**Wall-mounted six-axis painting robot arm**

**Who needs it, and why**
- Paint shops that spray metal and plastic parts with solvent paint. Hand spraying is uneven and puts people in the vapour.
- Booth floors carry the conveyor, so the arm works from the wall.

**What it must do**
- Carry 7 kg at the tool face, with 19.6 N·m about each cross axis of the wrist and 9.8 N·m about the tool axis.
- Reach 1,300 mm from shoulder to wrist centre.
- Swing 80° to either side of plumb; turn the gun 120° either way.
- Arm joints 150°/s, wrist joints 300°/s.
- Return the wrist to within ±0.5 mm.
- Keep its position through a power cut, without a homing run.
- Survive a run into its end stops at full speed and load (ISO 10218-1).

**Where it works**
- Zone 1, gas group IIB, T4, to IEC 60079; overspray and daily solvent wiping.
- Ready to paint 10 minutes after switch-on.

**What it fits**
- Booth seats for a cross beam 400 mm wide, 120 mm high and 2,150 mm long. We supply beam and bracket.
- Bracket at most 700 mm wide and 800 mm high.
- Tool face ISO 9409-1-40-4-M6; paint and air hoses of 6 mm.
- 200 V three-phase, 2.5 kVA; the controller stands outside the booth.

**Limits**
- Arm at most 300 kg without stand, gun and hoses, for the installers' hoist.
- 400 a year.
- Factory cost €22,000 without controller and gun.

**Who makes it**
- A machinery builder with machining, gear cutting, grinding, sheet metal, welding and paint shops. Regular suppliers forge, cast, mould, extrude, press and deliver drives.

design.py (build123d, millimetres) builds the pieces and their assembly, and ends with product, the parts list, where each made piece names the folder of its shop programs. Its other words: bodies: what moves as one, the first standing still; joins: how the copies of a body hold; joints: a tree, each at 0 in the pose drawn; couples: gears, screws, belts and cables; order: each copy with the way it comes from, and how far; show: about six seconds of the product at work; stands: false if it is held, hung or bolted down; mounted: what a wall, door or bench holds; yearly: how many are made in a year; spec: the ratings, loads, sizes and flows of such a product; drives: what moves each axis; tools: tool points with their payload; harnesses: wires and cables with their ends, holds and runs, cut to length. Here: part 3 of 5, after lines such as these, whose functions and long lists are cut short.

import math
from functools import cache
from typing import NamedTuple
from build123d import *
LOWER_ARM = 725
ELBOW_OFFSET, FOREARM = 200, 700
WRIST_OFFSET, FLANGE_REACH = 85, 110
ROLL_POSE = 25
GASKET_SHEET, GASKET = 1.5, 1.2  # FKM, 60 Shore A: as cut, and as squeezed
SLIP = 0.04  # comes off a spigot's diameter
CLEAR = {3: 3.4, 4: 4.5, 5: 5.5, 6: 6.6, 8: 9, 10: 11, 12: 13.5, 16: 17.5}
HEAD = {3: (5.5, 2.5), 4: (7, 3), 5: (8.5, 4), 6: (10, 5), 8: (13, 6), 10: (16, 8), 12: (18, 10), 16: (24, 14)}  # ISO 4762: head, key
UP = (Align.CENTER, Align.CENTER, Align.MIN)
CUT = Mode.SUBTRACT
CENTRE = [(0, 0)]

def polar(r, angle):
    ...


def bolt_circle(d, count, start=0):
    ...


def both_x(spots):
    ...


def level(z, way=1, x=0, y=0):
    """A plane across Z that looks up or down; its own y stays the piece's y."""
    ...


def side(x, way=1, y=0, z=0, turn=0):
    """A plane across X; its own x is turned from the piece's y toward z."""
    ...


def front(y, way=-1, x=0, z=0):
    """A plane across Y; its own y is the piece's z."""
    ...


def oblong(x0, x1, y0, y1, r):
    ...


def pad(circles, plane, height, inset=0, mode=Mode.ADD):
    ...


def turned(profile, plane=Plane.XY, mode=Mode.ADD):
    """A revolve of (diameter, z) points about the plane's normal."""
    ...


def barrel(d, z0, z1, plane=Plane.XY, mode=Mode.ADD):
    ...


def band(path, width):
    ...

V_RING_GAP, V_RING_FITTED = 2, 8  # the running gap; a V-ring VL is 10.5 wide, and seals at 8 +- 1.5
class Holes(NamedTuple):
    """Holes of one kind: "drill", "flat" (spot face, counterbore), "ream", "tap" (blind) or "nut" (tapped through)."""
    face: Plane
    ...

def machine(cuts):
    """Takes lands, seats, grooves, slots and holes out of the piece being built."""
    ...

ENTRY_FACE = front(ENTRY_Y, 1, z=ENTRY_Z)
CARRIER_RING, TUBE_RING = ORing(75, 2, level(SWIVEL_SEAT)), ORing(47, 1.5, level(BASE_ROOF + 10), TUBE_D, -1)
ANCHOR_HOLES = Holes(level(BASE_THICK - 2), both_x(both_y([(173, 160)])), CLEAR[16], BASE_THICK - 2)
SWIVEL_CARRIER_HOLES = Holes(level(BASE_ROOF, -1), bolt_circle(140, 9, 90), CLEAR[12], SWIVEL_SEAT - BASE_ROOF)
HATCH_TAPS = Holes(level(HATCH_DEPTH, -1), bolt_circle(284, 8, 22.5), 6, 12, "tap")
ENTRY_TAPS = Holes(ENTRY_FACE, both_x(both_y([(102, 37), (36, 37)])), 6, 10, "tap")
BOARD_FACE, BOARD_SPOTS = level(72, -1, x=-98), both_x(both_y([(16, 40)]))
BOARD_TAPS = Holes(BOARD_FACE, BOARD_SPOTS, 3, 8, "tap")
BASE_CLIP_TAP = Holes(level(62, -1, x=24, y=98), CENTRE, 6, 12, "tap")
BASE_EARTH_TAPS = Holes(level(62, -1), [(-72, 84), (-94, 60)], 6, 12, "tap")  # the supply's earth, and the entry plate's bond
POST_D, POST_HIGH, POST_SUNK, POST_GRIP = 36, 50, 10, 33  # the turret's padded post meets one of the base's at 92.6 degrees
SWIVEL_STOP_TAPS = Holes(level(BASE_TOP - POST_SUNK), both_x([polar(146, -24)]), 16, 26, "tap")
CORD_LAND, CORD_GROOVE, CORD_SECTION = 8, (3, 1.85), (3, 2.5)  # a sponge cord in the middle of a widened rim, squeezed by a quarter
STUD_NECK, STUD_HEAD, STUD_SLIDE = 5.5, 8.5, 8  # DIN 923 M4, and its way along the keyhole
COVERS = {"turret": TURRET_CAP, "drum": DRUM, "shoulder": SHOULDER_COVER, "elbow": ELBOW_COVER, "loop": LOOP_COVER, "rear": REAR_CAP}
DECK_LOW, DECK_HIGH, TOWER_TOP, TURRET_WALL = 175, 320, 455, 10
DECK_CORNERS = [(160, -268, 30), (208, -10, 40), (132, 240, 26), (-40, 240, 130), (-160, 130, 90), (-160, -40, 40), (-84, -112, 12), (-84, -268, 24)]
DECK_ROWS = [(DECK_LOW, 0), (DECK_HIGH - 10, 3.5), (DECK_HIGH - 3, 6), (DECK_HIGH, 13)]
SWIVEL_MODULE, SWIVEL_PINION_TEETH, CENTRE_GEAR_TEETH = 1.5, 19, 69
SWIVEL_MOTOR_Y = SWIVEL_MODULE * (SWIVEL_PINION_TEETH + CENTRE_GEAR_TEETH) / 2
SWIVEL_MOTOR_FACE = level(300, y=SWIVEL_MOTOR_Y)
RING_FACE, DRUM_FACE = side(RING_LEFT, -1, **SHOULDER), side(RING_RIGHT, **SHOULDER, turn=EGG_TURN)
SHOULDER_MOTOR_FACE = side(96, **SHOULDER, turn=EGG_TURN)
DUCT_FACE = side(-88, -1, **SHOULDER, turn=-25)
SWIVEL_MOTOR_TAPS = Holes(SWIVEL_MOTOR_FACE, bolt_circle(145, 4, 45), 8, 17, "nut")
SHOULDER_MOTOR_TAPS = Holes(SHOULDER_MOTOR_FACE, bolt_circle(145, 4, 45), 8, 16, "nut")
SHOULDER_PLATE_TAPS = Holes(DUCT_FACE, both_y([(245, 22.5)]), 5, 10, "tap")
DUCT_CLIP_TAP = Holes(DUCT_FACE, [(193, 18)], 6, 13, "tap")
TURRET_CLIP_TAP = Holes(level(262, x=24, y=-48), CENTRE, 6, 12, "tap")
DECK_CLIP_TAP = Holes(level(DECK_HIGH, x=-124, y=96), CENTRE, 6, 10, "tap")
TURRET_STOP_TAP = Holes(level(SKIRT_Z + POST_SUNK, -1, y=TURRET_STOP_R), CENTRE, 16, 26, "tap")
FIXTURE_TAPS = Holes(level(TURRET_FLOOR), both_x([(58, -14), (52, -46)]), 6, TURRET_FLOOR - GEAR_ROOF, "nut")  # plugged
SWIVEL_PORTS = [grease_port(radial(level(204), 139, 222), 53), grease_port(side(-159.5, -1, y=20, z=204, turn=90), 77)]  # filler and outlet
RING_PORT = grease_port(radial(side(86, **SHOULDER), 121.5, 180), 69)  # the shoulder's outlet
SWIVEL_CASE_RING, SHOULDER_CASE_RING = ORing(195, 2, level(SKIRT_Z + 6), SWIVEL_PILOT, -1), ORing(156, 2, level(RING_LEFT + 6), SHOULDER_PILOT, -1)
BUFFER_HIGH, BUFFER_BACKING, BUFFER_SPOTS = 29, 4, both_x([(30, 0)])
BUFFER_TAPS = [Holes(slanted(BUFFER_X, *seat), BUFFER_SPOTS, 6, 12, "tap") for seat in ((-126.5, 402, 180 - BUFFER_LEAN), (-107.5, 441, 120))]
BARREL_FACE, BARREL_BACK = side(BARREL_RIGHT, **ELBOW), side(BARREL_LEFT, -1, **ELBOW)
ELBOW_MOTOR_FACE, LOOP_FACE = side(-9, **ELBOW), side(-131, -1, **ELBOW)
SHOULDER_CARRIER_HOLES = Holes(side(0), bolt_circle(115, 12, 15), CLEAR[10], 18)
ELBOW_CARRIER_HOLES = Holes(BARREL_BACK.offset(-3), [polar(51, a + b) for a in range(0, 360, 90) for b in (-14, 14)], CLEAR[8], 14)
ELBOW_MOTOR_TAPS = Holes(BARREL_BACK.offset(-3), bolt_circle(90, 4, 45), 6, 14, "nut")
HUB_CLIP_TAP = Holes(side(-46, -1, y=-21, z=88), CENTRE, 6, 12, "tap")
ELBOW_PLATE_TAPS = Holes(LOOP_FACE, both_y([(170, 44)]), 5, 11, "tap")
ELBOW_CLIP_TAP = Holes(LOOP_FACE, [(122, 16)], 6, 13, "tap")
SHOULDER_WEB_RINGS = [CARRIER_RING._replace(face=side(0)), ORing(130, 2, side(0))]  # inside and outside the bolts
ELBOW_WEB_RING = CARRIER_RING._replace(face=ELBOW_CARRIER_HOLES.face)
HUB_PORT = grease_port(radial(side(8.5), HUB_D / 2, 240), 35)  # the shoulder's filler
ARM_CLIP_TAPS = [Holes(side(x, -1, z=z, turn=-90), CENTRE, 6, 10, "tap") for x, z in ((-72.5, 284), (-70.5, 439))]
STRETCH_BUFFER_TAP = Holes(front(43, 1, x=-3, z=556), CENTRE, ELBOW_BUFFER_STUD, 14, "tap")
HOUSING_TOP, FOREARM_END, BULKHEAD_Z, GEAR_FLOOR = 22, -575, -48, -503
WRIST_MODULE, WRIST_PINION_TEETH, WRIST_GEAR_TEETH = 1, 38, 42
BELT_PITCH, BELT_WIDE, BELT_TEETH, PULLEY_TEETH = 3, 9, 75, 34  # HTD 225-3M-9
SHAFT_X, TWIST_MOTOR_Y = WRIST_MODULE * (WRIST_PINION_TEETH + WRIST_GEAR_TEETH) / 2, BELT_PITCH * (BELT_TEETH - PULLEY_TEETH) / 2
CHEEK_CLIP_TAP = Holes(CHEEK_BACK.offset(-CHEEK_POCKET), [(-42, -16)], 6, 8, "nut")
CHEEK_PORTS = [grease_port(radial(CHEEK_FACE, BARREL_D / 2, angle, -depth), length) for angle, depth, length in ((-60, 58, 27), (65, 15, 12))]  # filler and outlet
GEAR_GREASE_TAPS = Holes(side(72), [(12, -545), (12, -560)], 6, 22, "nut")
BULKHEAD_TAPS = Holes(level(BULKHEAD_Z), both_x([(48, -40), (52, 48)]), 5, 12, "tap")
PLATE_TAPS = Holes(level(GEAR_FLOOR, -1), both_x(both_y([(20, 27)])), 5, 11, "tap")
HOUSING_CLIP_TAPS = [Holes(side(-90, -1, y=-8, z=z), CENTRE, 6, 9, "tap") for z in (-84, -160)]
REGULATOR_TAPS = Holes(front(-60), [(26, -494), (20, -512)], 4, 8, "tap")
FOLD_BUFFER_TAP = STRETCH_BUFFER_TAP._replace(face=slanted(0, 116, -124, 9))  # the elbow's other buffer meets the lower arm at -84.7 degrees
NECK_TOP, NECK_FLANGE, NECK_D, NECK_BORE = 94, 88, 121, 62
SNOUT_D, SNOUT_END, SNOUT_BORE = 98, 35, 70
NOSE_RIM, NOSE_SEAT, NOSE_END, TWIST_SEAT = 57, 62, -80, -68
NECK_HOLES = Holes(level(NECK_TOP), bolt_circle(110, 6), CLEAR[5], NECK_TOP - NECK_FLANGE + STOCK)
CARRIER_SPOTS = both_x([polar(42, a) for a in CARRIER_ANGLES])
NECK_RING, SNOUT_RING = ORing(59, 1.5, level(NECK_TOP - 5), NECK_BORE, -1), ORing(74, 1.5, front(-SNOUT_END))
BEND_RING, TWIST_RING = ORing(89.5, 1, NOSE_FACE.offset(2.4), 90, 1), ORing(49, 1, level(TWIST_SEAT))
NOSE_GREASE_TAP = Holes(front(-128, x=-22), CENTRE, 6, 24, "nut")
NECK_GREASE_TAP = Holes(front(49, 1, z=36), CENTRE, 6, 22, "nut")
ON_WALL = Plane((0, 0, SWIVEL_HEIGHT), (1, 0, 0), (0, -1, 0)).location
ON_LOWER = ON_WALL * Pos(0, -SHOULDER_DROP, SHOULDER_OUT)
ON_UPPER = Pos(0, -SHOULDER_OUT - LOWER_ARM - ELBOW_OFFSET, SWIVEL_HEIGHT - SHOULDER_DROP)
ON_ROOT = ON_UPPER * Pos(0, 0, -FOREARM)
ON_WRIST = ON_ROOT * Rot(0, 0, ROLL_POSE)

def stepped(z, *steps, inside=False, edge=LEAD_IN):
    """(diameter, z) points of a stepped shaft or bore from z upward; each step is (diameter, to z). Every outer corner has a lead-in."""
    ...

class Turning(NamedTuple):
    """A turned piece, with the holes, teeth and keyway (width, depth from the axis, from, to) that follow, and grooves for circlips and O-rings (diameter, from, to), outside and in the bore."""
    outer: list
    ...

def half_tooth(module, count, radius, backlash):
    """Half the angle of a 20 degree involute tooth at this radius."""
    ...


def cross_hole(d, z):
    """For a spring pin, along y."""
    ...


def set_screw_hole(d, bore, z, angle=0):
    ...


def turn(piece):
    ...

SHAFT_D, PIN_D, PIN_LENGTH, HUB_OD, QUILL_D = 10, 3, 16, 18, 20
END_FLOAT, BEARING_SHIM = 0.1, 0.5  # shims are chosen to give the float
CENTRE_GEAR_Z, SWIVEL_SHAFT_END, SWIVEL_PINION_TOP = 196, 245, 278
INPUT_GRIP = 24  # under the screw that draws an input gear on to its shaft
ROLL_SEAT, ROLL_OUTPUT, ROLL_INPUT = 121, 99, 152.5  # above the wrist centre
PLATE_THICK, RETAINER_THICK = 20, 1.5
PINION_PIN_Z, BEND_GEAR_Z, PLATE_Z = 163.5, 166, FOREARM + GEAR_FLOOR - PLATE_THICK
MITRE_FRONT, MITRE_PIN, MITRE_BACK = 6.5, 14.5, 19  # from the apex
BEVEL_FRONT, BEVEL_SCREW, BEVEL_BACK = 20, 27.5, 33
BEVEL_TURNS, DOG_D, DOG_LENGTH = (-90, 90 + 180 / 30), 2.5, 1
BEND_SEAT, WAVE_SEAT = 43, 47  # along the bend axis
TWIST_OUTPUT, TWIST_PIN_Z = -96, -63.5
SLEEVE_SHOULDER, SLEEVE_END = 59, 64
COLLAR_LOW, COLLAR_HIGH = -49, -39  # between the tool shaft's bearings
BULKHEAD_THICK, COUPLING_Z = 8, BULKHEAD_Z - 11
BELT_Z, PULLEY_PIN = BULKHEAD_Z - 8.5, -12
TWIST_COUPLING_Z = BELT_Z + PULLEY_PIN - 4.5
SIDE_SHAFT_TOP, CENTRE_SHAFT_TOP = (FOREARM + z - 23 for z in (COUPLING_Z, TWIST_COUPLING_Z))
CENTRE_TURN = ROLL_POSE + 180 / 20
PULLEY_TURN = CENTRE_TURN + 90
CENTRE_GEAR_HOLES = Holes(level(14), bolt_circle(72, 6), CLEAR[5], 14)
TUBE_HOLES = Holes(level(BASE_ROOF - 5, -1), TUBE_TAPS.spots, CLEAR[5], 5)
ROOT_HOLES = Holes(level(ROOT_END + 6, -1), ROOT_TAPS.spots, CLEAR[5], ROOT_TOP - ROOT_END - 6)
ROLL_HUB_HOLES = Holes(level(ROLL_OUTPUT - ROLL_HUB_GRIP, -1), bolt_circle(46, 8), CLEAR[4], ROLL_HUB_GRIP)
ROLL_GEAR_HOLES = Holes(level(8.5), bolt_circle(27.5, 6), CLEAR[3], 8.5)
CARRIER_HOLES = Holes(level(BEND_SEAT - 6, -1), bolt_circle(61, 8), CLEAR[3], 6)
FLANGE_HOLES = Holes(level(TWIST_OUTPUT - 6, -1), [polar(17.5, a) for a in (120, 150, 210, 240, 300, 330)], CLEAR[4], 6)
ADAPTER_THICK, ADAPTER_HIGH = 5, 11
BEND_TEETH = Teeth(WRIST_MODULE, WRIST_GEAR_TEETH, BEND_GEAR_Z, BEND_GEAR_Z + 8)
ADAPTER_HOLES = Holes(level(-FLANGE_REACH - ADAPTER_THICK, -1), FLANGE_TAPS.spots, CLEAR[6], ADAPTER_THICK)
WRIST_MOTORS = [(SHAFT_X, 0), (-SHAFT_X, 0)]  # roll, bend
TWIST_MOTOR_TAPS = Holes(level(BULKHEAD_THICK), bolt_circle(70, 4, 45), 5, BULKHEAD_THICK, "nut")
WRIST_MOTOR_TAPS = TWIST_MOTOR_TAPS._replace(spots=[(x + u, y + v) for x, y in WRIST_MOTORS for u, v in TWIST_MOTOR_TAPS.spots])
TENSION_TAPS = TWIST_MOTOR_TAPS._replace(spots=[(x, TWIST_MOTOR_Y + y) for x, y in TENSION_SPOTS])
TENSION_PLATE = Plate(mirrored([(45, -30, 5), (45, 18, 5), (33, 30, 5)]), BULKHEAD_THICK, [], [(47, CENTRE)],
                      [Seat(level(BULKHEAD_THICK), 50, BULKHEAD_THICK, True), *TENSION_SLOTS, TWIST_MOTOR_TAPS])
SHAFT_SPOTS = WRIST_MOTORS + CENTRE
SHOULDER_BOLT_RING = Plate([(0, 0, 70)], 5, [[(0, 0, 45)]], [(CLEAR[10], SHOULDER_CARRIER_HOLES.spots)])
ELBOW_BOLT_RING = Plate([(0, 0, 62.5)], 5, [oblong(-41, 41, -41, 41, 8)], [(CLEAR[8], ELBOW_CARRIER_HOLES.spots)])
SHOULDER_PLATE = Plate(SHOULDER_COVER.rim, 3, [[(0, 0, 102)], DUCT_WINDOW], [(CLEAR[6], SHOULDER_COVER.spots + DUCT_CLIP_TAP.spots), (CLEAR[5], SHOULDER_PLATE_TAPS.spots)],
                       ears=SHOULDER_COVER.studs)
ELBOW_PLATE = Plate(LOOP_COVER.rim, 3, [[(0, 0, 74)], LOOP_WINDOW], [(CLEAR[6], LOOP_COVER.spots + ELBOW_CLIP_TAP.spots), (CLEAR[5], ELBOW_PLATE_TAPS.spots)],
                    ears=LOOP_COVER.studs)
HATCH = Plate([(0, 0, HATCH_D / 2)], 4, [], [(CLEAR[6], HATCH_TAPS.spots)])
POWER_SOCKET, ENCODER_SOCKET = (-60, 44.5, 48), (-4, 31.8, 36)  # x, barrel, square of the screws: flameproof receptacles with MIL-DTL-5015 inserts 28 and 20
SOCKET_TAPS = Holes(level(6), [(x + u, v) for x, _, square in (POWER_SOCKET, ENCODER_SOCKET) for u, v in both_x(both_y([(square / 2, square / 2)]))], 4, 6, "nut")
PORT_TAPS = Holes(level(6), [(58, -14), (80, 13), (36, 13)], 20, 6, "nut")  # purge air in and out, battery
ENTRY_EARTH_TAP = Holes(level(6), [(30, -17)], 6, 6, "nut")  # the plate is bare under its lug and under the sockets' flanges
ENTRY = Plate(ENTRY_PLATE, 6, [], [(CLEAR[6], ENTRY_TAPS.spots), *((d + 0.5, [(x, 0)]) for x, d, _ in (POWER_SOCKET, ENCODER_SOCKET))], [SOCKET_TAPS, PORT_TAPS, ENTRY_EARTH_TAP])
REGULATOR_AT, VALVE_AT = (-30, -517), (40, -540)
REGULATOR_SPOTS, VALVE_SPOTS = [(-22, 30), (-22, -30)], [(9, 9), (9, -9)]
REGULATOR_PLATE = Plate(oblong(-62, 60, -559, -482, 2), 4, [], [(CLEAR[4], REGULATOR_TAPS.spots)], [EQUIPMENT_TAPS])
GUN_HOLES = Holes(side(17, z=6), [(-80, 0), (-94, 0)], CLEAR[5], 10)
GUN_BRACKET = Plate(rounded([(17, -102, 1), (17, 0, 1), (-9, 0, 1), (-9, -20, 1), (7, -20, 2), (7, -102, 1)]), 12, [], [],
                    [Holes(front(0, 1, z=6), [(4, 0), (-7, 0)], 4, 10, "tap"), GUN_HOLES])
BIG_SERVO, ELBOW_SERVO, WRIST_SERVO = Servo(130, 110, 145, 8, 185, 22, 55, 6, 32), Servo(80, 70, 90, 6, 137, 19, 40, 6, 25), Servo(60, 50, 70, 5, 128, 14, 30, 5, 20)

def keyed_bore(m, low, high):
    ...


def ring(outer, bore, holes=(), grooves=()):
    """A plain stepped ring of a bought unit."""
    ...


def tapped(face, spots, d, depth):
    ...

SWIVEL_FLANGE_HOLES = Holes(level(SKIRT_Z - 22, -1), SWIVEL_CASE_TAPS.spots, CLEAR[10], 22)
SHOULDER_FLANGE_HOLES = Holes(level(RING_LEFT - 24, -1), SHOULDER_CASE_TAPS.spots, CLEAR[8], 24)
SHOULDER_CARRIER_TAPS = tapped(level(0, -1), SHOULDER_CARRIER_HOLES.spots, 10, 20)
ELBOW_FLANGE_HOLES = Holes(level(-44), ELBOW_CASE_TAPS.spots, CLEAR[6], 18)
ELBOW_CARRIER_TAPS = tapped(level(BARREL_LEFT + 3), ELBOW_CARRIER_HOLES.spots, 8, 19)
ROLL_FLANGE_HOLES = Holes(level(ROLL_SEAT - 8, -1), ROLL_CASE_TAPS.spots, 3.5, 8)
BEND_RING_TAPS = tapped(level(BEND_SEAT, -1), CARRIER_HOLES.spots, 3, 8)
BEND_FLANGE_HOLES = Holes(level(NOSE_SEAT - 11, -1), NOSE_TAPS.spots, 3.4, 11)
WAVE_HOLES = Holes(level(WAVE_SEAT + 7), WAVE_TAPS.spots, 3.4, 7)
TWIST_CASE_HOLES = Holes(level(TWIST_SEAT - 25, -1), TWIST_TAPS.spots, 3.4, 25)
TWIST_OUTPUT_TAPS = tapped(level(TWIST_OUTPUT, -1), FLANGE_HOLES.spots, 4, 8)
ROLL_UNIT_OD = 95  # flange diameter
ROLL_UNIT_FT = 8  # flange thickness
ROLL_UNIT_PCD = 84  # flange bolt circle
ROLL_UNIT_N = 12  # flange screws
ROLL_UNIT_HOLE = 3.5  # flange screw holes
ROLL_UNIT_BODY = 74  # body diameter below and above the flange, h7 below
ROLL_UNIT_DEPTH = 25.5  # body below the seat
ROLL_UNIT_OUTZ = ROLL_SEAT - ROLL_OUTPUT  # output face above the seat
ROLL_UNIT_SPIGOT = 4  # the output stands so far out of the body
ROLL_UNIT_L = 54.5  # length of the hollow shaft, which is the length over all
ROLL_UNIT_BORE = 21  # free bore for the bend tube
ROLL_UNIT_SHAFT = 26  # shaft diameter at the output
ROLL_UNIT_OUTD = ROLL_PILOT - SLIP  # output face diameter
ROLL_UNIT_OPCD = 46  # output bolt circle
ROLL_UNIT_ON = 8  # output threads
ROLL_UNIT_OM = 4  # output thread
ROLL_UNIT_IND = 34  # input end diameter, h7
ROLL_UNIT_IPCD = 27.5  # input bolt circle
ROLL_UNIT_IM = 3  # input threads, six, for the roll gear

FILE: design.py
def make_roll_unit_housing():
    up = (Align.CENTER, Align.CENTER, Align.MIN)
    with BuildPart() as case:
        with Locations((0, 0, -ROLL_UNIT_DEPTH)):
            Cylinder(ROLL_UNIT_BODY / 2, ROLL_UNIT_DEPTH + ROLL_UNIT_OUTZ - ROLL_UNIT_SPIGOT, align=up)
        chamfer(case.edges().filter_by(GeomType.CIRCLE), 0.8)
        Cylinder(ROLL_UNIT_OD / 2, ROLL_UNIT_FT, align=up)
        with Locations((0, 0, ROLL_UNIT_FT)):
            with PolarLocations(ROLL_UNIT_PCD / 2, ROLL_UNIT_N):
                Hole(ROLL_UNIT_HOLE / 2, ROLL_UNIT_FT)
        with BuildSketch(Plane.XY.offset(0.2 * ROLL_UNIT_DEPTH - ROLL_UNIT_DEPTH)):  # joint of the input cover
            Circle(ROLL_UNIT_BODY / 2 + 1)
            Circle(ROLL_UNIT_BODY / 2 - 0.4, mode=Mode.SUBTRACT)
        extrude(amount=0.5, mode=Mode.SUBTRACT)
        with Locations((0, 0, -ROLL_UNIT_DEPTH)):
            with PolarLocations(0.43 * ROLL_UNIT_BODY, 6, start_angle=30):  # sunk screws of the cover
                Cylinder(0.035 * ROLL_UNIT_BODY, 4, mode=Mode.SUBTRACT)
        with Locations((0, 0, 2)):  # the output turns in here, on its rollers
            Cylinder(ROLL_UNIT_OUTD / 2 + 0.45, ROLL_UNIT_OUTZ, align=up, mode=Mode.SUBTRACT)
        Hole(ROLL_UNIT_SHAFT / 2 + 0.45)
    return case.part


def make_roll_unit_output():
    with BuildPart() as disc:
        with Locations((0, 0, 2.3)):
            Cylinder(ROLL_UNIT_OUTD / 2, ROLL_UNIT_OUTZ - 2.3, align=(Align.CENTER, Align.CENTER, Align.MIN))
        chamfer(disc.edges().filter_by(GeomType.CIRCLE), 0.5)
        with Locations((0, 0, ROLL_UNIT_OUTZ)):
            with PolarLocations(ROLL_UNIT_OPCD / 2, ROLL_UNIT_ON):
                Hole(ROLL_UNIT_OM / 2, 1.5 * ROLL_UNIT_OM)
            Cylinder(ROLL_UNIT_SHAFT / 2 + 2.5, 2, mode=Mode.SUBTRACT)  # seat of the shaft's seal
        Hole(ROLL_UNIT_SHAFT / 2 + 0.45)
    return disc.part


def make_roll_unit_input_shaft():
    low, up = ROLL_UNIT_OUTZ + 1 - ROLL_UNIT_L, (Align.CENTER, Align.CENTER, Align.MIN)
    with BuildPart() as shaft:
        with Locations((0, 0, low)):
            Cylinder(ROLL_UNIT_SHAFT / 2, ROLL_UNIT_L, align=up)
            Cylinder(ROLL_UNIT_IND / 2, -ROLL_UNIT_DEPTH - 0.4 - low, align=up)
        with Locations((0, 0, low)):
            with PolarLocations(ROLL_UNIT_IPCD / 2, 6):
                Cylinder(ROLL_UNIT_IM / 2, 9, mode=Mode.SUBTRACT)
        Hole(ROLL_UNIT_BORE / 2)
        chamfer(shaft.faces().sort_by(Axis.Z)[-1].edges(), 0.5)
    return shaft.part


def make_bend_reducer_ring():
    return ring((BEND_SEAT, (70 - SLIP, 54.1), (76, 58.9), (70 - SLIP, NOSE_SEAT - 1)), (BEND_SEAT, (51.1, NOSE_SEAT - 1)), [BEND_RING_TAPS])


def make_bend_reducer_flange():
    with BuildPart() as flange:
        add(ring((NOSE_SEAT - 11, (90 - SLIP, NOSE_SEAT)), (NOSE_SEAT - 11, (70.1, 54), (76.1, 59), (70.1, NOSE_SEAT)), [BEND_FLANGE_HOLES]))
        turned([(50, WAVE_SEAT), (51, WAVE_SEAT), (51, NOSE_SEAT - 0.7), (73, NOSE_SEAT - 0.7), (73, NOSE_SEAT), (50, NOSE_SEAT)])  # flexspline
    return flange.part


def make_bend_wave_generator():
    return ring((WAVE_SEAT, (49.9, WAVE_SEAT + 7)), (WAVE_SEAT, (QUILL_D, WAVE_SEAT + 7)), [WAVE_HOLES])


def make_twist_reducer_housing():
    return ring((TWIST_SEAT - 25, (62 - SLIP, TWIST_SEAT)), (TWIST_SEAT - 25, (44.1, -90), (49.1, -84), (42.1, TWIST_SEAT)), [TWIST_CASE_HOLES, TWIST_RING.groove])


def make_twist_reducer_output():
    return ring((TWIST_OUTPUT, (44 - SLIP, -89.9), (49, -84.1)), None, [TWIST_OUTPUT_TAPS])


def make_twist_wave_generator():
    return ring((-83.6, (42, TWIST_SEAT), (HUB_OD, TWIST_PIN_Z + 4.5)), (-83.6, (SHAFT_D, TWIST_PIN_Z + 4.5)), [cross_hole(HUB_OD, TWIST_PIN_Z)])


def mitre(module, count, face, start, bore, hub, end, holes):
    """A straight mitre gear: the apex at the origin, the hub toward +z, a tooth toward +x."""
    r, slope = module * count / 2, math.sqrt(0.5)
    cone, toe = r / slope, 1 - face * slope / r
    heights = [-1.4 * module, -0.4 * module, 0.3 * module, module]
    flank = [(h, (cone + h) * math.radians(half_tooth(module, count / slope, cone + h, 0.1 * module))) for h in heights]
    heel = [Vector(r + h * slope, t, r - h * slope) for h, t in flank + [(h, -t) for h, t in flank[::-1]]]
    root = (2 * (r - 1.25 * module * slope), r + 1.25 * module * slope)
    with BuildPart() as tooth:
        loft([Face(Wire.make_polygon([p * k for p in heel])) for k in (0.995, toe + 0.005)], ruled=True)
    with BuildPart() as gear:
        back = min((root[0] - hub) / 2, 1.2)
        turned([(bore, start), (toe * root[0] - 2 * abs(start - toe * root[1]), start), (toe * root[0], toe * root[1]), root,
                (root[0] - 2 * back + 0.2, root[1] + back), (hub, root[1] + back), (hub, end), (bore, end)])
        with PolarLocations(0, count):
            add(tooth.part)
        machine(holes)
    return gear.part


BEVEL_TAPS = [set_screw_hole(30, QUILL_D, BEVEL_SCREW, angle) for angle in (0, 90)]


def make_bend_mitre_gear():
    return mitre(1.5, 30, 8, BEVEL_FRONT, QUILL_D, 30, BEVEL_BACK - 2, BEVEL_TAPS) + ring((BEVEL_BACK - 3, (23.5, BEVEL_BACK)), (BEVEL_BACK - 3, (QUILL_D, BEVEL_BACK)))


def make_twist_mitre_gear():
    return mitre(1, 20, 4.5, MITRE_FRONT, SHAFT_D, PIN_LENGTH, MITRE_BACK, [cross_hole(PIN_LENGTH, MITRE_PIN)])


COUPLING_D, COUPLING_TAP = 25, set_screw_hole(25, 14, -5.5, 90)


def sector(start, angle, z, height, mode=Mode.ADD):
    section = Face(Wire.make_polygon([(*polar(r, start), z + h) for r, h in ((9.6, 0), (COUPLING_D / 2, 0), (COUPLING_D / 2, height), (9.6, height))]))
    revolve(section, Axis.Z, angle, mode=mode)


def make_coupling_motor_hub():
    with BuildPart() as hub:
        barrel(COUPLING_D, -11, 0)
        for start in (60, 240):
            sector(start, 60, -22, 11)
        keyed_bore(WRIST_SERVO, -11, 0)
        machine([COUPLING_TAP])
    return hub.part


def make_coupling_shaft_hub():
    with BuildPart() as hub:
        turned([(SHAFT_D, -34), (COUPLING_D, -34), (COUPLING_D, -23), (SHAFT_D, -23)])
        for start in (-30, 150):
            sector(start, 60, -23, 11)
        machine([cross_hole(COUPLING_D, -28.5)])
    return hub.part


def make_coupling_spider():
    with BuildPart() as spider:
        turned([(8, -23), (COUPLING_D - 0.4, -23), (COUPLING_D - 0.4, -11), (8, -11)])
        for start in range(-30, 330, 90):
            sector(start, 60, -24, 14, CUT)
    return spider.part


PULLEY_R, BELT_LAND, BELT_BACK = PULLEY_TEETH * BELT_PITCH / math.tau, 0.38, 0.8  # pitch radius; inside and outside the pitch line
BELT_TOOTH = [(1.1, 0), (0.88, 0.55), (0.65, 0.94), (0.35, 1.15)]  # half width, depth
PULLEY_GROOVE = [(1.2, 0), (1, 0.6), (0.75, 1.05), (0.4, 1.28)]
PULLEY_TAP = set_screw_hole(28, 18.6, 10)


def whole_tooth(half):
    return [(-along, depth) for along, depth in half] + half[::-1]


def pulley_teeth():
    rim = [polar(PULLEY_R - BELT_LAND - depth, math.degrees((k * BELT_PITCH + along) / PULLEY_R)) for k in range(PULLEY_TEETH) for along, depth in whole_tooth(PULLEY_GROOVE)]
    extrude(Face(Wire.make_polygon(rim)), 6.5, both=True)


def make_motor_pulley():
    """Without flanges and with a lead-in, so that the belt slides on from its free end."""
    with BuildPart() as pulley:
        pulley_teeth()
        turned([(28, -6.5), (34, -6.5), (34, -3.5)], mode=CUT)
        barrel(28, 6.5, 13.5)
        keyed_bore(WRIST_SERVO, -6.5, 13.5)
        machine([PULLEY_TAP])
    return pulley.part


def make_shaft_pulley():
    with BuildPart() as pulley:
        pulley_teeth()
        for z in (-6.5, 5.5):
            barrel(36, z, z + 1)
        barrel(HUB_OD, PULLEY_PIN - 4.5, -6.5)
        Hole(SHAFT_D / 2)
        machine([cross_hole(HUB_OD, PULLEY_PIN)])
    return pulley.part


def along_belt(s, rise):
    """The point s along the pitch line, clockwise from the left of the centre shaft, and so much outside it."""
    half, s = divmod(s, BELT_TEETH * BELT_PITCH / 2)
    x, y = polar(PULLEY_R + rise, 180 - math.degrees(max(0, s - TWIST_MOTOR_Y) / PULLEY_R))
    y += min(s, TWIST_MOTOR_Y)
    return (-x, TWIST_MOTOR_Y - y) if half % 2 else (x, y)


def make_twist_belt():
    start = math.radians(180 - PULLEY_TURN) * PULLEY_R
    inside = [along_belt(start + k * BELT_PITCH + along, -BELT_LAND - depth) for k in range(BELT_TEETH) for along, depth in whole_tooth(BELT_TOOTH)]
    with BuildPart() as belt:
        pad([(0, y, PULLEY_R + BELT_BACK) for y in (0, TWIST_MOTOR_Y)], level(-BELT_WIDE / 2), BELT_WIDE)
        extrude(Face(Wire.make_polygon(inside)), BELT_WIDE, both=True, mode=CUT)
    return belt.part


def circlip(groove, thick, back, lug):
    """DIN 471, sprung into its groove."""
    eyes = both_x([polar((groove + lug) / 2 - 0.1, -90 + math.degrees(1.7 * lug / (groove + lug)))])
    with BuildPart() as clip:
        with BuildSketch():
            with Locations((0, 0.2 * back)):
                Circle(groove / 2 + 0.8 * back)
            with Locations(*eyes):
                Circle(lug / 2)
                Circle(lug / 4, mode=CUT)
            Circle(groove / 2, mode=CUT)
            Rectangle(0.8 * lug, groove, align=(Align.CENTER, Align.MAX), mode=CUT)
        extrude(amount=thick)
    return clip.part


def snap_ring(groove, thick, wide, gap):
    """Type SB, without lugs, sprung into its groove in a bore."""
    with BuildPart() as clip:
        with BuildSketch():
            Circle(groove / 2)
            Circle(groove / 2 - wide, mode=CUT)
            Rectangle(gap, groove, align=(Align.CENTER, Align.MAX), mode=CUT)
        extrude(amount=thick)
    return clip.part


def washer(bore, outside, thick):
    return turn(Turning([(outside, 0), (outside, thick)], [(bore, 0), (bore, thick)]))


def buffer(d, height, stud):
    return ring((-1.5 * stud, (stud, 0), (d, height)), None)


def bearing_inner(d, outside, width):
    return turn(Turning([(d + 0.32 * (outside - d), z) for z in (0, width)], stepped(0, (d, width), inside=True, edge=0.3)))


def bearing_outer(d, outside, width):
    return turn(Turning(stepped(0, (outside, width), edge=0.3), [(d + 0.32 * (outside - d) + 0.5, z) for z in (0, width)]))


def lip_seal(d, outside, width):
    wall = min(2, (outside - d) / 6)
    with BuildPart() as seal:
        turned([(outside, 0), (outside, width), (outside - 2 * wall, width), (outside - 2 * wall, wall), (d + 3 * wall, wall), (d + 2 * wall, width - wall / 2),
                (d, width - 0.75 * wall), (d, width - 1.25 * wall), (d + 1.5 * wall, 0)])
    return seal.part


def v_ring(d):
    """Type VL as fitted: its thin lip is folded back by 2.5, and presses with about 0.08 N a mm."""
    with BuildPart() as seal:
        turned([(d, 0), (d + 10, 0), (d + 10, 3.5), (d + 3, 5), (d + 3, 5.4), (d + 13, V_RING_FITTED - 0.8), (d + 12.6, V_RING_FITTED + 0.2), (d, 6)])
    return seal.part


def o_ring(size):
    with BuildPart() as seal:
        Torus(size.mean / 2, size.cord / 2)
    return seal.part


def cover_cord(cover):
    """At its free height, from the floor of its groove."""
    section = band(cover.cord, CORD_SECTION[0])
    with BuildPart() as cord:
        extrude(level(CORD_GROOVE[1]) * section, CORD_SECTION[1], dir=(0, 0, -1))
    return cord.part


def make_cover_stud():
    """The chamfer under its head rides on to the plate's ear."""
    neck = SHOULDER_PLATE.thick + 0.15
    with BuildPart() as stud:
        turned([(0, -5), *stepped(-5, (4, 0), edge=0.3)[:2], (4, 0), (STUD_NECK, 0), (STUD_NECK, neck), (STUD_HEAD - 1.2, neck), (STUD_HEAD, neck + 0.35),
                (STUD_HEAD, neck + 2.4), (0, neck + 2.4)])
        with Locations((0, 0, neck + 2.4)):
            Box(1, STUD_HEAD + 1, 2.4, mode=CUT)
    return stud.part

def buffer_rail(circles):
    with BuildPart() as block:
        pad(circles, Plane.XY, BUFFER_HIGH)
        with Locations(*((x, y, BUFFER_HIGH) for x, y in BUFFER_SPOTS)):
            CounterBoreHole(CLEAR[6] / 2, 5.5, BUFFER_HIGH - BUFFER_BACKING)
    return block.part


def hexagon(across, plane, height, mode=Mode.ADD):
    extrude(plane * Face(Wire.make_polygon(bolt_circle(across / math.cos(math.pi / 6), 6))), height, dir=plane.z_dir, mode=mode)


@cache
def cap_screw(d, length):
    head, key = HEAD[d]
    with BuildPart() as screw:
        turned([(0, -length), (0.85 * d, -length), (d, 0.075 * d - length), (d, 0), (head, 0), (head, 0.9 * d), (head - 0.2 * d, d), (0, d)])
        hexagon(key, level(d), -0.55 * d, CUT)
    return screw.part


@cache
def set_screw(d, length):
    with BuildPart() as screw:
        turned([(0, -length), (0.78 * d, -length), (d, 0.12 * d - length), (d, 0), (0, 0)])
        hexagon(d / 2, Plane.XY, -d / 2, CUT)
    return screw.part


def make_dog_screw():
    with BuildPart() as screw:
        add(set_screw(4, 4.9))
        barrel(DOG_D - SLIP, -5 - DOG_LENGTH, -4.9)
    return screw.part


CLIP_FOOT = 2.5
CLIP_SIZES = {"Swivel": (20, 24), "Shoulder": (17, 21), "Elbow": (14, 16), "Hose": (14, 16)}  # bundle, and from the screw to its middle


@cache
def cable_clip(name):
    d, offset = CLIP_SIZES[name]
    loop = front(0, x=-offset, z=d / 2 + CLIP_FOOT)
    with BuildPart() as clip:
        pad(oblong(-offset, 7.5, -6, 6, 2), Plane.XY, CLIP_FOOT)
        turned([(d + 2, -7), (d + 4.6, -7), (d + 4.6, 7), (d + 2, 7), (d - 0.2, 5), (d - 0.2, -5)], loop)
        Hole(3.2)
    return clip.part


def make_eye_bolt():
    with BuildPart() as eye:
        turned([(0, -15), (10, -15), (10, 0), (25, 0), (25, 4), (14, 10), (0, 10)])
        with Locations(side(0, z=25)):
            Torus(16.5, 4.5)
    return eye.part


def make_access_plug():
    with BuildPart() as plug:
        turned([(0, -9), (20, -9), (20, 0), (25, 0), (25, 3), (23, 4), (0, 4)])
        with Locations((0, 0, 4)):
            Box(2, 16, 4, mode=CUT)
    return plug.part


SOCKET_FLANGE, PLUG_MOUTH = 4, front(-58, z=79)
POWER_CABLE, ENCODER_CABLE = 22, 11


def panel_socket(x, d, square):
    with BuildPart() as socket:
        pad(oblong(-square / 2 - 5, square / 2 + 5, -square / 2 - 5, square / 2 + 5, 4), Plane.XY, SOCKET_FLANGE)
        turned([(0, -12), (d, -12), (d, 0), (d + 8, 0), (d + 8, 34), (d + 6, 35), (d, 35), (d, 10), (0, 10)])
        with GridLocations(square, square, 2, 2):
            Hole(CLEAR[4] / 2)
    return socket.part


def plug_lock(x, d, square):
    return Holes(front(d / 2 + 8, 1, z=22), CENTRE, 4, 4.5, "nut")


def angle_plug(socket, cable):
    """Its barrel makes a flame path of 25 in the socket; a set screw locks the coupling nut, and the cable leaves by a barrier gland."""
    d = socket[1]
    with BuildPart() as plug:
        turned([(0, 10), (d - 0.1, 10), (d - 0.1, 35), (d + 8.1, 35), (d + 8.1, 14), (d + 15, 14), (d + 16, 15), (d + 16, 42), (d + 12, 44), (d, 44), (d, 56),
                (cable + 7, 62), (cable + 7, PLUG_MOUTH.origin.Z), (0, PLUG_MOUTH.origin.Z)])
        heel = PLUG_MOUTH.origin.Y - cable / 2 - 6
        turned([(0, heel), *stepped(heel, (cable + 8, 0), edge=2), (0, 0)], PLUG_MOUTH)
        hexagon(cable + 10, PLUG_MOUTH.offset(-24), 16)
        machine([plug_lock(*socket)])
    return plug.part


PURGE_BRANCHES = {"wrist": (6, 4, polar(4.2, 90)), "shoulder": (4, 2.5, polar(5, 215)), "elbow": (4, 2.5, polar(5, 325))}  # hose, its bore, and its place on the inlet
INLET_DEPTH, EXHAUST_HIGH, BATTERY_DEPTH = 18, 52, 50


def make_purge_inlet():
    with BuildPart() as inlet:
        turned([(0, -INLET_DEPTH), (18, -INLET_DEPTH), (18, -7), (20, -7), (20, 0), (18, 0), (18, 22), (8, 22), (8, 0), (14, -2), (14, -6), (0, -6)])
        hexagon(24, Plane.XY, 7)
        barrel(8, 0, 7, mode=CUT)
        for _, bore, spot in PURGE_BRANCHES.values():
            barrel(bore, -INLET_DEPTH, -6, level(0, 1, *spot), CUT)
    return inlet.part


def make_purge_exhaust():
    with BuildPart() as exhaust:
        turned([(0, -7), (20, -7), (20, 8), (34, 10), (34, EXHAUST_HIGH - 2), (30, EXHAUST_HIGH), (0, EXHAUST_HIGH)])
        hexagon(24, Plane.XY, 8)
        Hole(6)
    return exhaust.part


def make_purge_nozzle():
    with BuildPart() as nozzle:
        barrel(5, -6, 0)
        hose_nipple(level(2))
        Hole(1.2)
    return nozzle.part


JET_MOUTH = side(-14, -1, z=8)


def make_purge_jet():
    with BuildPart() as jet:
        barrel(5, -5, 8)
        hexagon(8, Plane.XY, 3)
        barrel(8, -19, 0, JET_MOUTH)
        turned([(0, -19), (1.5, -19), (1.5, -16), (2.5, -16), (2.5, 0), (0, 0)], JET_MOUTH, CUT)
    return jet.part


def make_battery():
    with BuildPart() as battery:
        turned([(0, -BATTERY_DEPTH), (18, -BATTERY_DEPTH), (18, -7), (20, -7), (20, 5), (22, 5), (22, 15), (20, 16), (0, 16)])
        hexagon(24, Plane.XY, 4)
        with Locations((0, 0, 16)):
            Box(2, 14, 4, mode=CUT)  # coin slot of the cap
    return battery.part


BOARD_SIZE, BOARD_THICK = (42, 90), 1.6


def make_encoder_board():
    with BuildPart() as board:
        Box(*BOARD_SIZE, BOARD_THICK, align=UP)
        with Locations(*BOARD_SPOTS):
            Hole(1.6)
    return board.part


def hose_nipple(plane, length=14):
    hexagon(10, plane.offset(-2), length / 2 + 2)
    turned([(0, 0), (8, 0), (8, length), (4, length), (4, 4), (0, 4)], plane)


REGULATOR_IN = Plane((-12, 38, 7), (1, 0, 0), (0, 1, 0))
REGULATOR_OUT = Plane((*polar(25, 40), 22), (0, 0, 1), (*polar(1, 40), 0))
REGULATOR_PILOT = level(36)
AIR_UNION = [side(x, way, y=50, z=20) for x, way in ((19, -1), (25, 1))]
BONNET_HOLES = Holes(level(36), bolt_circle(41, 6, 10), CLEAR[4], 23)
BONNET_TAPS = tapped(level(13), BONNET_HOLES.spots, 4, 10)
VALVE_PORTS = [Plane((0, way * 14, 14), (1, 0, 0), (0, way, 0)) for way in (1, -1)]
VALVE_LEAD = Plane((-10, 18, 20), (1, 0, 0), (0, 1, 0))


def make_regulator_body():
    with BuildPart() as body:
        pad(oblong(-30, 30, -38, 38, 2), Plane.XY, 13)
        pad(oblong(17, 27, 30, 56, 2), level(2), 24)  # the union in the atomising air is a fitting of its own
        for port in (REGULATOR_IN, *AIR_UNION):
            hose_nipple(port)
        with Locations(*REGULATOR_SPOTS):
            Hole(CLEAR[4] / 2)
        machine([BONNET_TAPS])
    return body.part


def make_regulator_bonnet():
    with BuildPart() as bonnet:
        turned([(0, 13), (52, 13), (52, 27), (50, 28), (52, 29), (52, 35), (50, 36), (0, 36)])
        machine([BONNET_HOLES])
        hose_nipple(REGULATOR_PILOT)
        hose_nipple(REGULATOR_OUT)
    return bonnet.part


def make_trigger_valve():
    with BuildPart() as valve:
        pad(oblong(-14, 14, -14, 14, 2), Plane.XY, 26)
        turned([(0, 20), (14, 20), (14, 31), (8, 31), (8, 28), (0, 28)], level(0, x=-3))
        barrel(5, -5, 0, VALVE_LEAD)
        for port in VALVE_PORTS:
            hose_nipple(port, 12)
        with Locations(*VALVE_SPOTS):
            Hole(CLEAR[4] / 2)
    return valve.part


GUN_TILT = 30
GUN_AXIS = Plane((-12, -102, 6), (1, 0, 0), (0, -math.sin(math.radians(GUN_TILT)), -math.cos(math.radians(GUN_TILT))))
GUN_TAPS = tapped(side(7, z=6), GUN_HOLES.spots, 5, 8)
GUN_PORTS = [Plane((x, -76, z), (1, 0, 0), (0, 1, 0)) for x, z in ((-1, 5), (-14, 5), (-8, -7))]  # paint, atomising air, trigger air


def make_spray_gun():
    """In the bracket's frame: manifold, body, needle knob and air cap."""
    with BuildPart() as gun:
        pad(oblong(-21, 7, -101, -75, 2), level(-14), 27)
        pad(oblong(-13, 13, -14, 14, 3), GUN_AXIS.offset(-22), 42)
        turned([(0, -42), (17, -42), (21, -39), (21, -30), (17, -28), (22, -26), (22, 22), (27, 22), (27, 32), (20, 35), (6, 37), (1.2, 37), (1.2, 30), (0, 30)], GUN_AXIS)
        for x in (-8, 8):
            pad(oblong(x - 2.5, x + 2.5, -3, 3, 1), GUN_AXIS.offset(33), 9)
        for port in GUN_PORTS:
            hose_nipple(port, 12)
        machine([GUN_TAPS])
    return gun.part


# ---------------------------------------------------------------- where the pieces stand
def meshed(turn, teeth, toward, other):
    """How far a gear is turned whose mate, turned by this much, sees it in this direction."""
    return toward + 180 + 180 / other - (turn - toward) * teeth / other


def spin(angle):
    return Rot(0, 0, angle)


def lift(z):
    return Pos(0, 0, z)


def data_plate_face():
    (x0, y0, _), (x1, y1, _) = DECK_CORNERS[1:3]
    (low, _), (high, lean) = DECK_ROWS[:2]
    along = Vector(x1 - x0, y1 - y0).normalized()
    slope = Vector(-along.Y * lean, along.X * lean, high - low).normalized()
    return Plane(Vector((x0 + x1) / 2, (y0 + y1) / 2, low) + slope * 52, along, along.cross(slope))


ON_SHOULDER, ON_ELBOW = ON_LOWER * side(0).location, ON_LOWER * side(0, z=LOWER_ARM).location
ON_BEND, ON_TWIST = ON_WRIST * front(0).location, ON_WRIST * Pos(0, -WRIST_OFFSET)
ON_FLANGE = ON_TWIST * spin(-ROLL_POSE - 45)
ON_GUN = ON_TWIST * spin(-ROLL_POSE) * front(GUN_BRACKET.thick / 2, z=-FLANGE_REACH - ADAPTER_HIGH).location
ON_ENTRY, ON_HATCH = ON_WALL * ENTRY_FACE.location, ON_WALL * HATCH_TAPS.face.location
ON_SOCKETS = ON_ENTRY * lift(GASKET + ENTRY.thick)
ON_POWER, ON_ENCODER = (ON_SOCKETS * Pos(x, 0) for x, _, _ in (POWER_SOCKET, ENCODER_SOCKET))
ON_BOARD = ON_WALL * BOARD_FACE.location
ON_INLET, ON_EXHAUST, ON_BATTERY = (ON_SOCKETS * Pos(*spot) for spot in PORT_TAPS.spots)
ON_DUCT, ON_LOOP = ON_WALL * DUCT_FACE.location, ON_LOWER * LOOP_FACE.location
ON_BULKHEAD, ON_EQUIPMENT = ON_UPPER * lift(BULKHEAD_Z), ON_UPPER * REGULATOR_TAPS.face.location
ON_REGULATOR, ON_VALVE = (ON_EQUIPMENT * Pos(*at, REGULATOR_PLATE.thick) for at in (REGULATOR_AT, VALVE_AT))
JOINT_FACES = {"turret": ON_WALL * lift(TOWER_TOP), "drum": ON_WALL * DRUM_FACE.location, "shoulder": ON_DUCT * lift(SHOULDER_PLATE.thick),
               "elbow": ON_LOWER * BARREL_FACE.location, "loop": ON_LOOP * lift(ELBOW_PLATE.thick), "rear": ON_UPPER * lift(HOUSING_TOP)}
SWIVEL_MOTOR, SHOULDER_MOTOR, ELBOW_MOTOR = ON_WALL * SWIVEL_MOTOR_FACE.location * spin(-90), ON_WALL * SHOULDER_MOTOR_FACE.location, ON_LOWER * ELBOW_MOTOR_FACE.location
PURGE_JETS = [SHOULDER_MOTOR * BIG_SERVO.side_tap.face.location, ELBOW_MOTOR * ELBOW_SERVO.side_tap.face.location]
ON_TENSION_PLATE = ON_BULKHEAD * Pos(0, TWIST_MOTOR_Y, BULKHEAD_THICK)
WRIST_STATORS = [place * lift(BULKHEAD_THICK) * spin(90) for place in (*(ON_BULKHEAD * Pos(*spot) for spot in WRIST_MOTORS), ON_TENSION_PLATE)]
ON_SWIVEL_PINION = ON_WALL * Pos(0, SWIVEL_MOTOR_Y) * spin(meshed(0, CENTRE_GEAR_TEETH, 90, SWIVEL_PINION_TEETH))
ON_SIDE_SHAFTS = [ON_ROOT * Pos(*polar(SHAFT_X, a)) * spin(meshed(0, WRIST_GEAR_TEETH, a, WRIST_PINION_TEETH) - 180) for a in (0, 180)]
ON_CENTRE_SHAFT = ON_ROOT * spin(CENTRE_TURN)
ON_TWIST_ROTOR = ON_ROOT * Pos(0, TWIST_MOTOR_Y) * spin(PULLEY_TURN + math.degrees(TWIST_MOTOR_Y / PULLEY_R))
ON_TOOL_SHAFT = ON_TWIST * spin(180 / 20)
ON_COUPLINGS = [place * lift(FOREARM + COUPLING_Z) for place in ON_SIDE_SHAFTS]
ON_TWIST_COUPLING, ON_PULLEY_SHAFT = ON_CENTRE_SHAFT * lift(FOREARM + TWIST_COUPLING_Z), ON_UPPER * spin(PULLEY_TURN)
OVER = Rot(0, 180, 0)
ON_ROLL_UNIT = ON_ROOT * lift(ROLL_SEAT) * OVER
BEND_MITRES = [place * spin(angle) for place, angle in zip((ON_WRIST, ON_BEND), BEVEL_TURNS)]
TWIST_MITRES = [ON_CENTRE_SHAFT, ON_BEND, ON_BEND * lift(WRIST_OFFSET) * OVER, ON_TOOL_SHAFT * OVER]
PINS = [*(place * lift(z) for place in ON_SIDE_SHAFTS for z in (PINION_PIN_Z, SIDE_SHAFT_TOP - 5.5)), ON_PULLEY_SHAFT * lift(BELT_Z + PULLEY_PIN),
        *(place * lift(MITRE_PIN) for place in TWIST_MITRES), ON_TOOL_SHAFT * lift(TWIST_PIN_Z),
        ON_CENTRE_SHAFT * lift(CENTRE_SHAFT_TOP - 5.5), ON_PULLEY_SHAFT * lift(TWIST_COUPLING_Z - 5.5)]
ON_PLATE = [ON_ROOT * Pos(x, y, PLATE_Z) for x, y in SHAFT_SPOTS]
SHAFT_BEARINGS = [*(place * lift(z) for place in ON_PLATE[:2] for z in (0, 5)), ON_PLATE[2]]
SHAFT_SEALS = [place * lift(PLATE_THICK) * OVER for place in ON_PLATE]
QUILL_BEARINGS = [ON_WRIST * lift(BEVEL_BACK), ON_BEND * lift(BEVEL_BACK)]
NOSE_BEARINGS = [ON_TWIST * lift(z) for z in (COLLAR_HIGH, COLLAR_LOW - 8)]
NEEDLES = [ON_WRIST * lift(BEVEL_FRONT), ON_WRIST * lift(BEND_TEETH.high - 10), ON_BEND * lift(BEVEL_FRONT), ON_BEND * lift(SLEEVE_SHOULDER - 10)]
# The centre shaft takes its place from the bend tube, the cross shaft from the bend sleeve: a washer at each end, and a shim.
THRUST_WASHERS = [ON_WRIST * lift(MITRE_BACK), ON_BEND * lift(MITRE_BACK), ON_BEND * lift(SLEEVE_END), ON_WRIST * lift(BEND_TEETH.high)]
SHAFT_SHIMS = [place * lift(1 + END_FLOAT) for place in THRUST_WASHERS[2:]]
BEARING_SHIMS = [ON_BEND * lift(SLEEVE_END + BEARING_SHIM) * OVER, NOSE_BEARINGS[1] * lift(-BEARING_SHIM)]
HUB_SCREWS = [*(place * COUPLING_TAP.places(-0.5)[0] for place in ON_COUPLINGS), ON_TWIST_ROTOR * lift(FOREARM + BELT_Z) * PULLEY_TAP.places()[0]]
DOG_SCREWS = [place * tap.places()[0] for place in BEND_MITRES for tap in BEVEL_TAPS]
LOOP_CLIPS = [JOINT_FACES[name] * Pos(*tap.spots[0]) * spin(90) for name, tap in (("shoulder", DUCT_CLIP_TAP), ("loop", ELBOW_CLIP_TAP))]
CLIPS = {"Swivel": [ON_WALL * BASE_CLIP_TAP.places()[0] * spin(180), ON_WALL * TURRET_CLIP_TAP.places()[0]],
         "Shoulder": [LOOP_CLIPS[0], ON_LOWER * HUB_CLIP_TAP.places()[0] * spin(180)],
         "Elbow": [LOOP_CLIPS[1], ON_UPPER * CHEEK_CLIP_TAP.places()[0] * spin(-90)],
         "Hose": [place * tap.face.location for place, taps in ((ON_WALL, [DECK_CLIP_TAP]), (ON_LOWER, ARM_CLIP_TAPS), (ON_UPPER, HOUSING_CLIP_TAPS)) for tap in taps]}


def on(place, holes, rise=0):
    return [place * spot for spot in holes.places(rise)]


GREASE_PLUGS = [*on(ON_WRIST, NECK_GREASE_TAP, -3), *on(ON_WRIST, NOSE_GREASE_TAP, -3), *on(ON_WALL, FIXTURE_TAPS), *on(ON_UPPER, GEAR_GREASE_TAPS, -1)]
REDUCER_PLUGS = [place * port[0].places(-1)[0] for place, ports in ((ON_WALL, [*SWIVEL_PORTS, RING_PORT]), (ON_LOWER, [HUB_PORT]), (ON_UPPER, CHEEK_PORTS)) for port in ports]
POSTS = on(ON_WALL, SWIVEL_STOP_TAPS) + on(ON_WALL, TURRET_STOP_TAP)
BUFFERS = [ON_WALL * tap.face.location for tap in BUFFER_TAPS]
ELBOW_BUFFERS = on(ON_LOWER, STRETCH_BUFFER_TAP) + on(ON_UPPER, FOLD_BUFFER_TAP)
COVER_STUDS = [JOINT_FACES[name] * Pos(*spot) * OVER for name in ("shoulder", "loop") for spot in COVERS[name].studs]
PLUG_LOCKS = on(ON_POWER, plug_lock(*POWER_SOCKET), 1) + on(ON_ENCODER, plug_lock(*ENCODER_SOCKET), 1)
EARTH_POINTS = [*on(ON_WALL, BASE_EARTH_TAPS), ON_ENTRY * Pos(*ENTRY_EARTH_TAP.spots[0], GASKET) * OVER]
O_RINGS = {  # size, places
    "Carrier O-ring": (CARRIER_RING, [ON_WALL * CARRIER_RING.place, ON_LOWER * SHOULDER_WEB_RINGS[0].place, ON_LOWER * ELBOW_WEB_RING.place]),
    **{f"{name} O-ring": (size, [link * size.place]) for name, size, link in (
        ("Tube", TUBE_RING, ON_WALL), ("Swivel case", SWIVEL_CASE_RING, ON_WALL), ("Shoulder case", SHOULDER_CASE_RING, ON_SHOULDER), ("Shoulder web", SHOULDER_WEB_RINGS[1], ON_LOWER),
        ("Neck", NECK_RING, ON_WRIST), ("Snout", SNOUT_RING, ON_WRIST), ("Bend", BEND_RING, ON_WRIST), ("Twist", TWIST_RING, ON_TWIST))}}


def cover_screws(name, length):
    cover = COVERS[name]
    return cover.size, length, [JOINT_FACES[name] * Pos(x, y, cover.gasket + cover.flange) for x, y in cover.spots]


# All screws, set screws and plugs go in with medium thread locker, which also seals the holes that reach a chamber.
SCREWS = {  # ISO 4762, class 12.9: thread, length, places
    "Anchor bolt": (16, 50, on(ON_WALL, ANCHOR_HOLES)),
    "Swivel carrier bolt": (12, 40, on(ON_WALL, SWIVEL_CARRIER_HOLES)),
    "Tube screw": (5, 12, on(ON_WALL, TUBE_HOLES)),
    "Hatch screw": (6, 14, on(ON_WALL, HATCH_TAPS, GASKET + HATCH.thick)),
    "Entry screw": (6, 14, on(ON_WALL, ENTRY_TAPS, GASKET + ENTRY.thick)),
    "Socket screw": (4, 10, on(ON_ENTRY, SOCKET_TAPS, GASKET + SOCKET_FLANGE)),
    "Board screw": (3, 8, on(ON_WALL, BOARD_TAPS, BOARD_THICK)),
    "Earth screw": (6, 10, [place * lift(1) for place in EARTH_POINTS]),
    "Buffer screw": (6, 14, on(ON_WALL, BUFFER_TAPS[1], BUFFER_BACKING) + on(ON_WALL, BUFFER_TAPS[0], BUFFER_BACKING)),
    "Clip screw": (6, 10, [place * lift(CLIP_FOOT) for places in CLIPS.values() for place in places if place not in LOOP_CLIPS]),
    "Loop clip screw": (6, 16, [place * lift(CLIP_FOOT) for place in LOOP_CLIPS]),
    "Post bolt": (16, 55, [place * lift(POST_GRIP) for place in POSTS]),
    "Input gear screw": (6, 35, on(SHOULDER_MOTOR, BIG_SERVO.end_tap, INPUT_GRIP) + on(ELBOW_MOTOR, ELBOW_SERVO.end_tap, INPUT_GRIP) + on(SWIVEL_MOTOR, BIG_SERVO.end_tap, INPUT_GRIP)),
    "Swivel case bolt": (10, 40, on(ON_WALL, SWIVEL_FLANGE_HOLES)),
    "Centre gear screw": (5, 20, on(ON_WALL, CENTRE_GEAR_HOLES, CENTRE_GEAR_Z)),
    "Swivel motor screw": (8, 30, on(ON_WALL, SWIVEL_MOTOR_TAPS, 14)),
    "Shoulder motor screw": (8, 30, on(ON_WALL, SHOULDER_MOTOR_TAPS, 14)),
    "Shoulder case bolt": (8, 40, on(ON_SHOULDER, SHOULDER_FLANGE_HOLES)),
    "Shoulder plate screw": (5, 10, on(ON_WALL, SHOULDER_PLATE_TAPS, SHOULDER_PLATE.thick)),
    "Turret cap screw": cover_screws("turret", 20),
    "Drum screw": cover_screws("drum", 25),
    "Shoulder cover screw": cover_screws("shoulder", 25),
    "Shoulder carrier bolt": (10, 40, on(ON_SHOULDER, SHOULDER_CARRIER_TAPS, SHOULDER_CARRIER_HOLES.depth + SHOULDER_BOLT_RING.thick)),
    "Elbow carrier bolt": (8, 35, on(ON_ELBOW, ELBOW_CARRIER_TAPS, ELBOW_CARRIER_HOLES.depth + ELBOW_BOLT_RING.thick)),
    "Elbow motor screw": (6, 20, [ELBOW_MOTOR * Pos(x, y, 10) for x, y in ELBOW_MOTOR_TAPS.spots]),
    "Elbow plate screw": (5, 12, on(ON_LOWER, ELBOW_PLATE_TAPS, ELBOW_PLATE.thick)),
    "Elbow cover screw": cover_screws("elbow", 20),
    "Loop cover screw": cover_screws("loop", 25),
    "Elbow case bolt": (6, 30, on(ON_ELBOW, ELBOW_FLANGE_HOLES)),
    "Bulkhead screw": (5, 16, on(ON_UPPER, BULKHEAD_TAPS, BULKHEAD_THICK)),
    "Wrist motor screw": (5, 16, on(ON_BULKHEAD, WRIST_MOTOR_TAPS, 8)),
    "Twist motor screw": (5, 14, on(ON_TENSION_PLATE, TWIST_MOTOR_TAPS, 8)),
    "Tension screw": (5, 16, on(ON_BULKHEAD, TENSION_TAPS, TENSION_PLATE.thick + 1)),
    "Rear cap screw": cover_screws("rear", 16),
    "Bearing plate screw": (5, 30, on(ON_UPPER, PLATE_TAPS, PLATE_THICK + RETAINER_THICK)),
    "Root ring screw": (5, 25, on(ON_ROOT, ROOT_HOLES)),
    "Roll case screw": (3, 16, on(ON_ROOT, ROLL_FLANGE_HOLES)),
    "Regulator plate screw": (4, 10, on(ON_UPPER, REGULATOR_TAPS, REGULATOR_PLATE.thick)),
    "Regulator screw": (4, 20, [ON_REGULATOR * Pos(x, y, 13) for x, y in REGULATOR_SPOTS]),
    "Bonnet screw": (4, 30, on(ON_REGULATOR, BONNET_HOLES)),
    "Valve screw": (4, 30, [ON_VALVE * Pos(x, y, 26) for x, y in VALVE_SPOTS]),
    "Roll gear screw": (3, 12, on(ON_ROOT, ROLL_GEAR_HOLES, ROLL_INPUT)),
    "Roll hub screw": (4, 12, on(ON_WRIST, ROLL_HUB_HOLES)),
    "Neck screw": (5, 12, [ON_WRIST * Pos(x, y, NECK_FLANGE) * OVER for x, y in NECK_HOLES.spots]),
    "Carrier screw": (4, 25, [ON_BEND * Pos(x, y, SNOUT_END - 16) * OVER for x, y in CARRIER_SPOTS]),
    "Bend ring screw": (3, 12, on(ON_BEND, CARRIER_HOLES)),
    "Wave generator screw": (3, 10, on(ON_BEND, WAVE_HOLES)),
    "Bend flange screw": (3, 16, on(ON_BEND, BEND_FLANGE_HOLES)),

    "Twist case screw": (3, 30, on(ON_TWIST, TWIST_CASE_HOLES)),
    "Flange screw": (4, 12, on(ON_FLANGE, FLANGE_HOLES)),
    "Adapter screw": (6, 12, on(ON_FLANGE, ADAPTER_HOLES)),
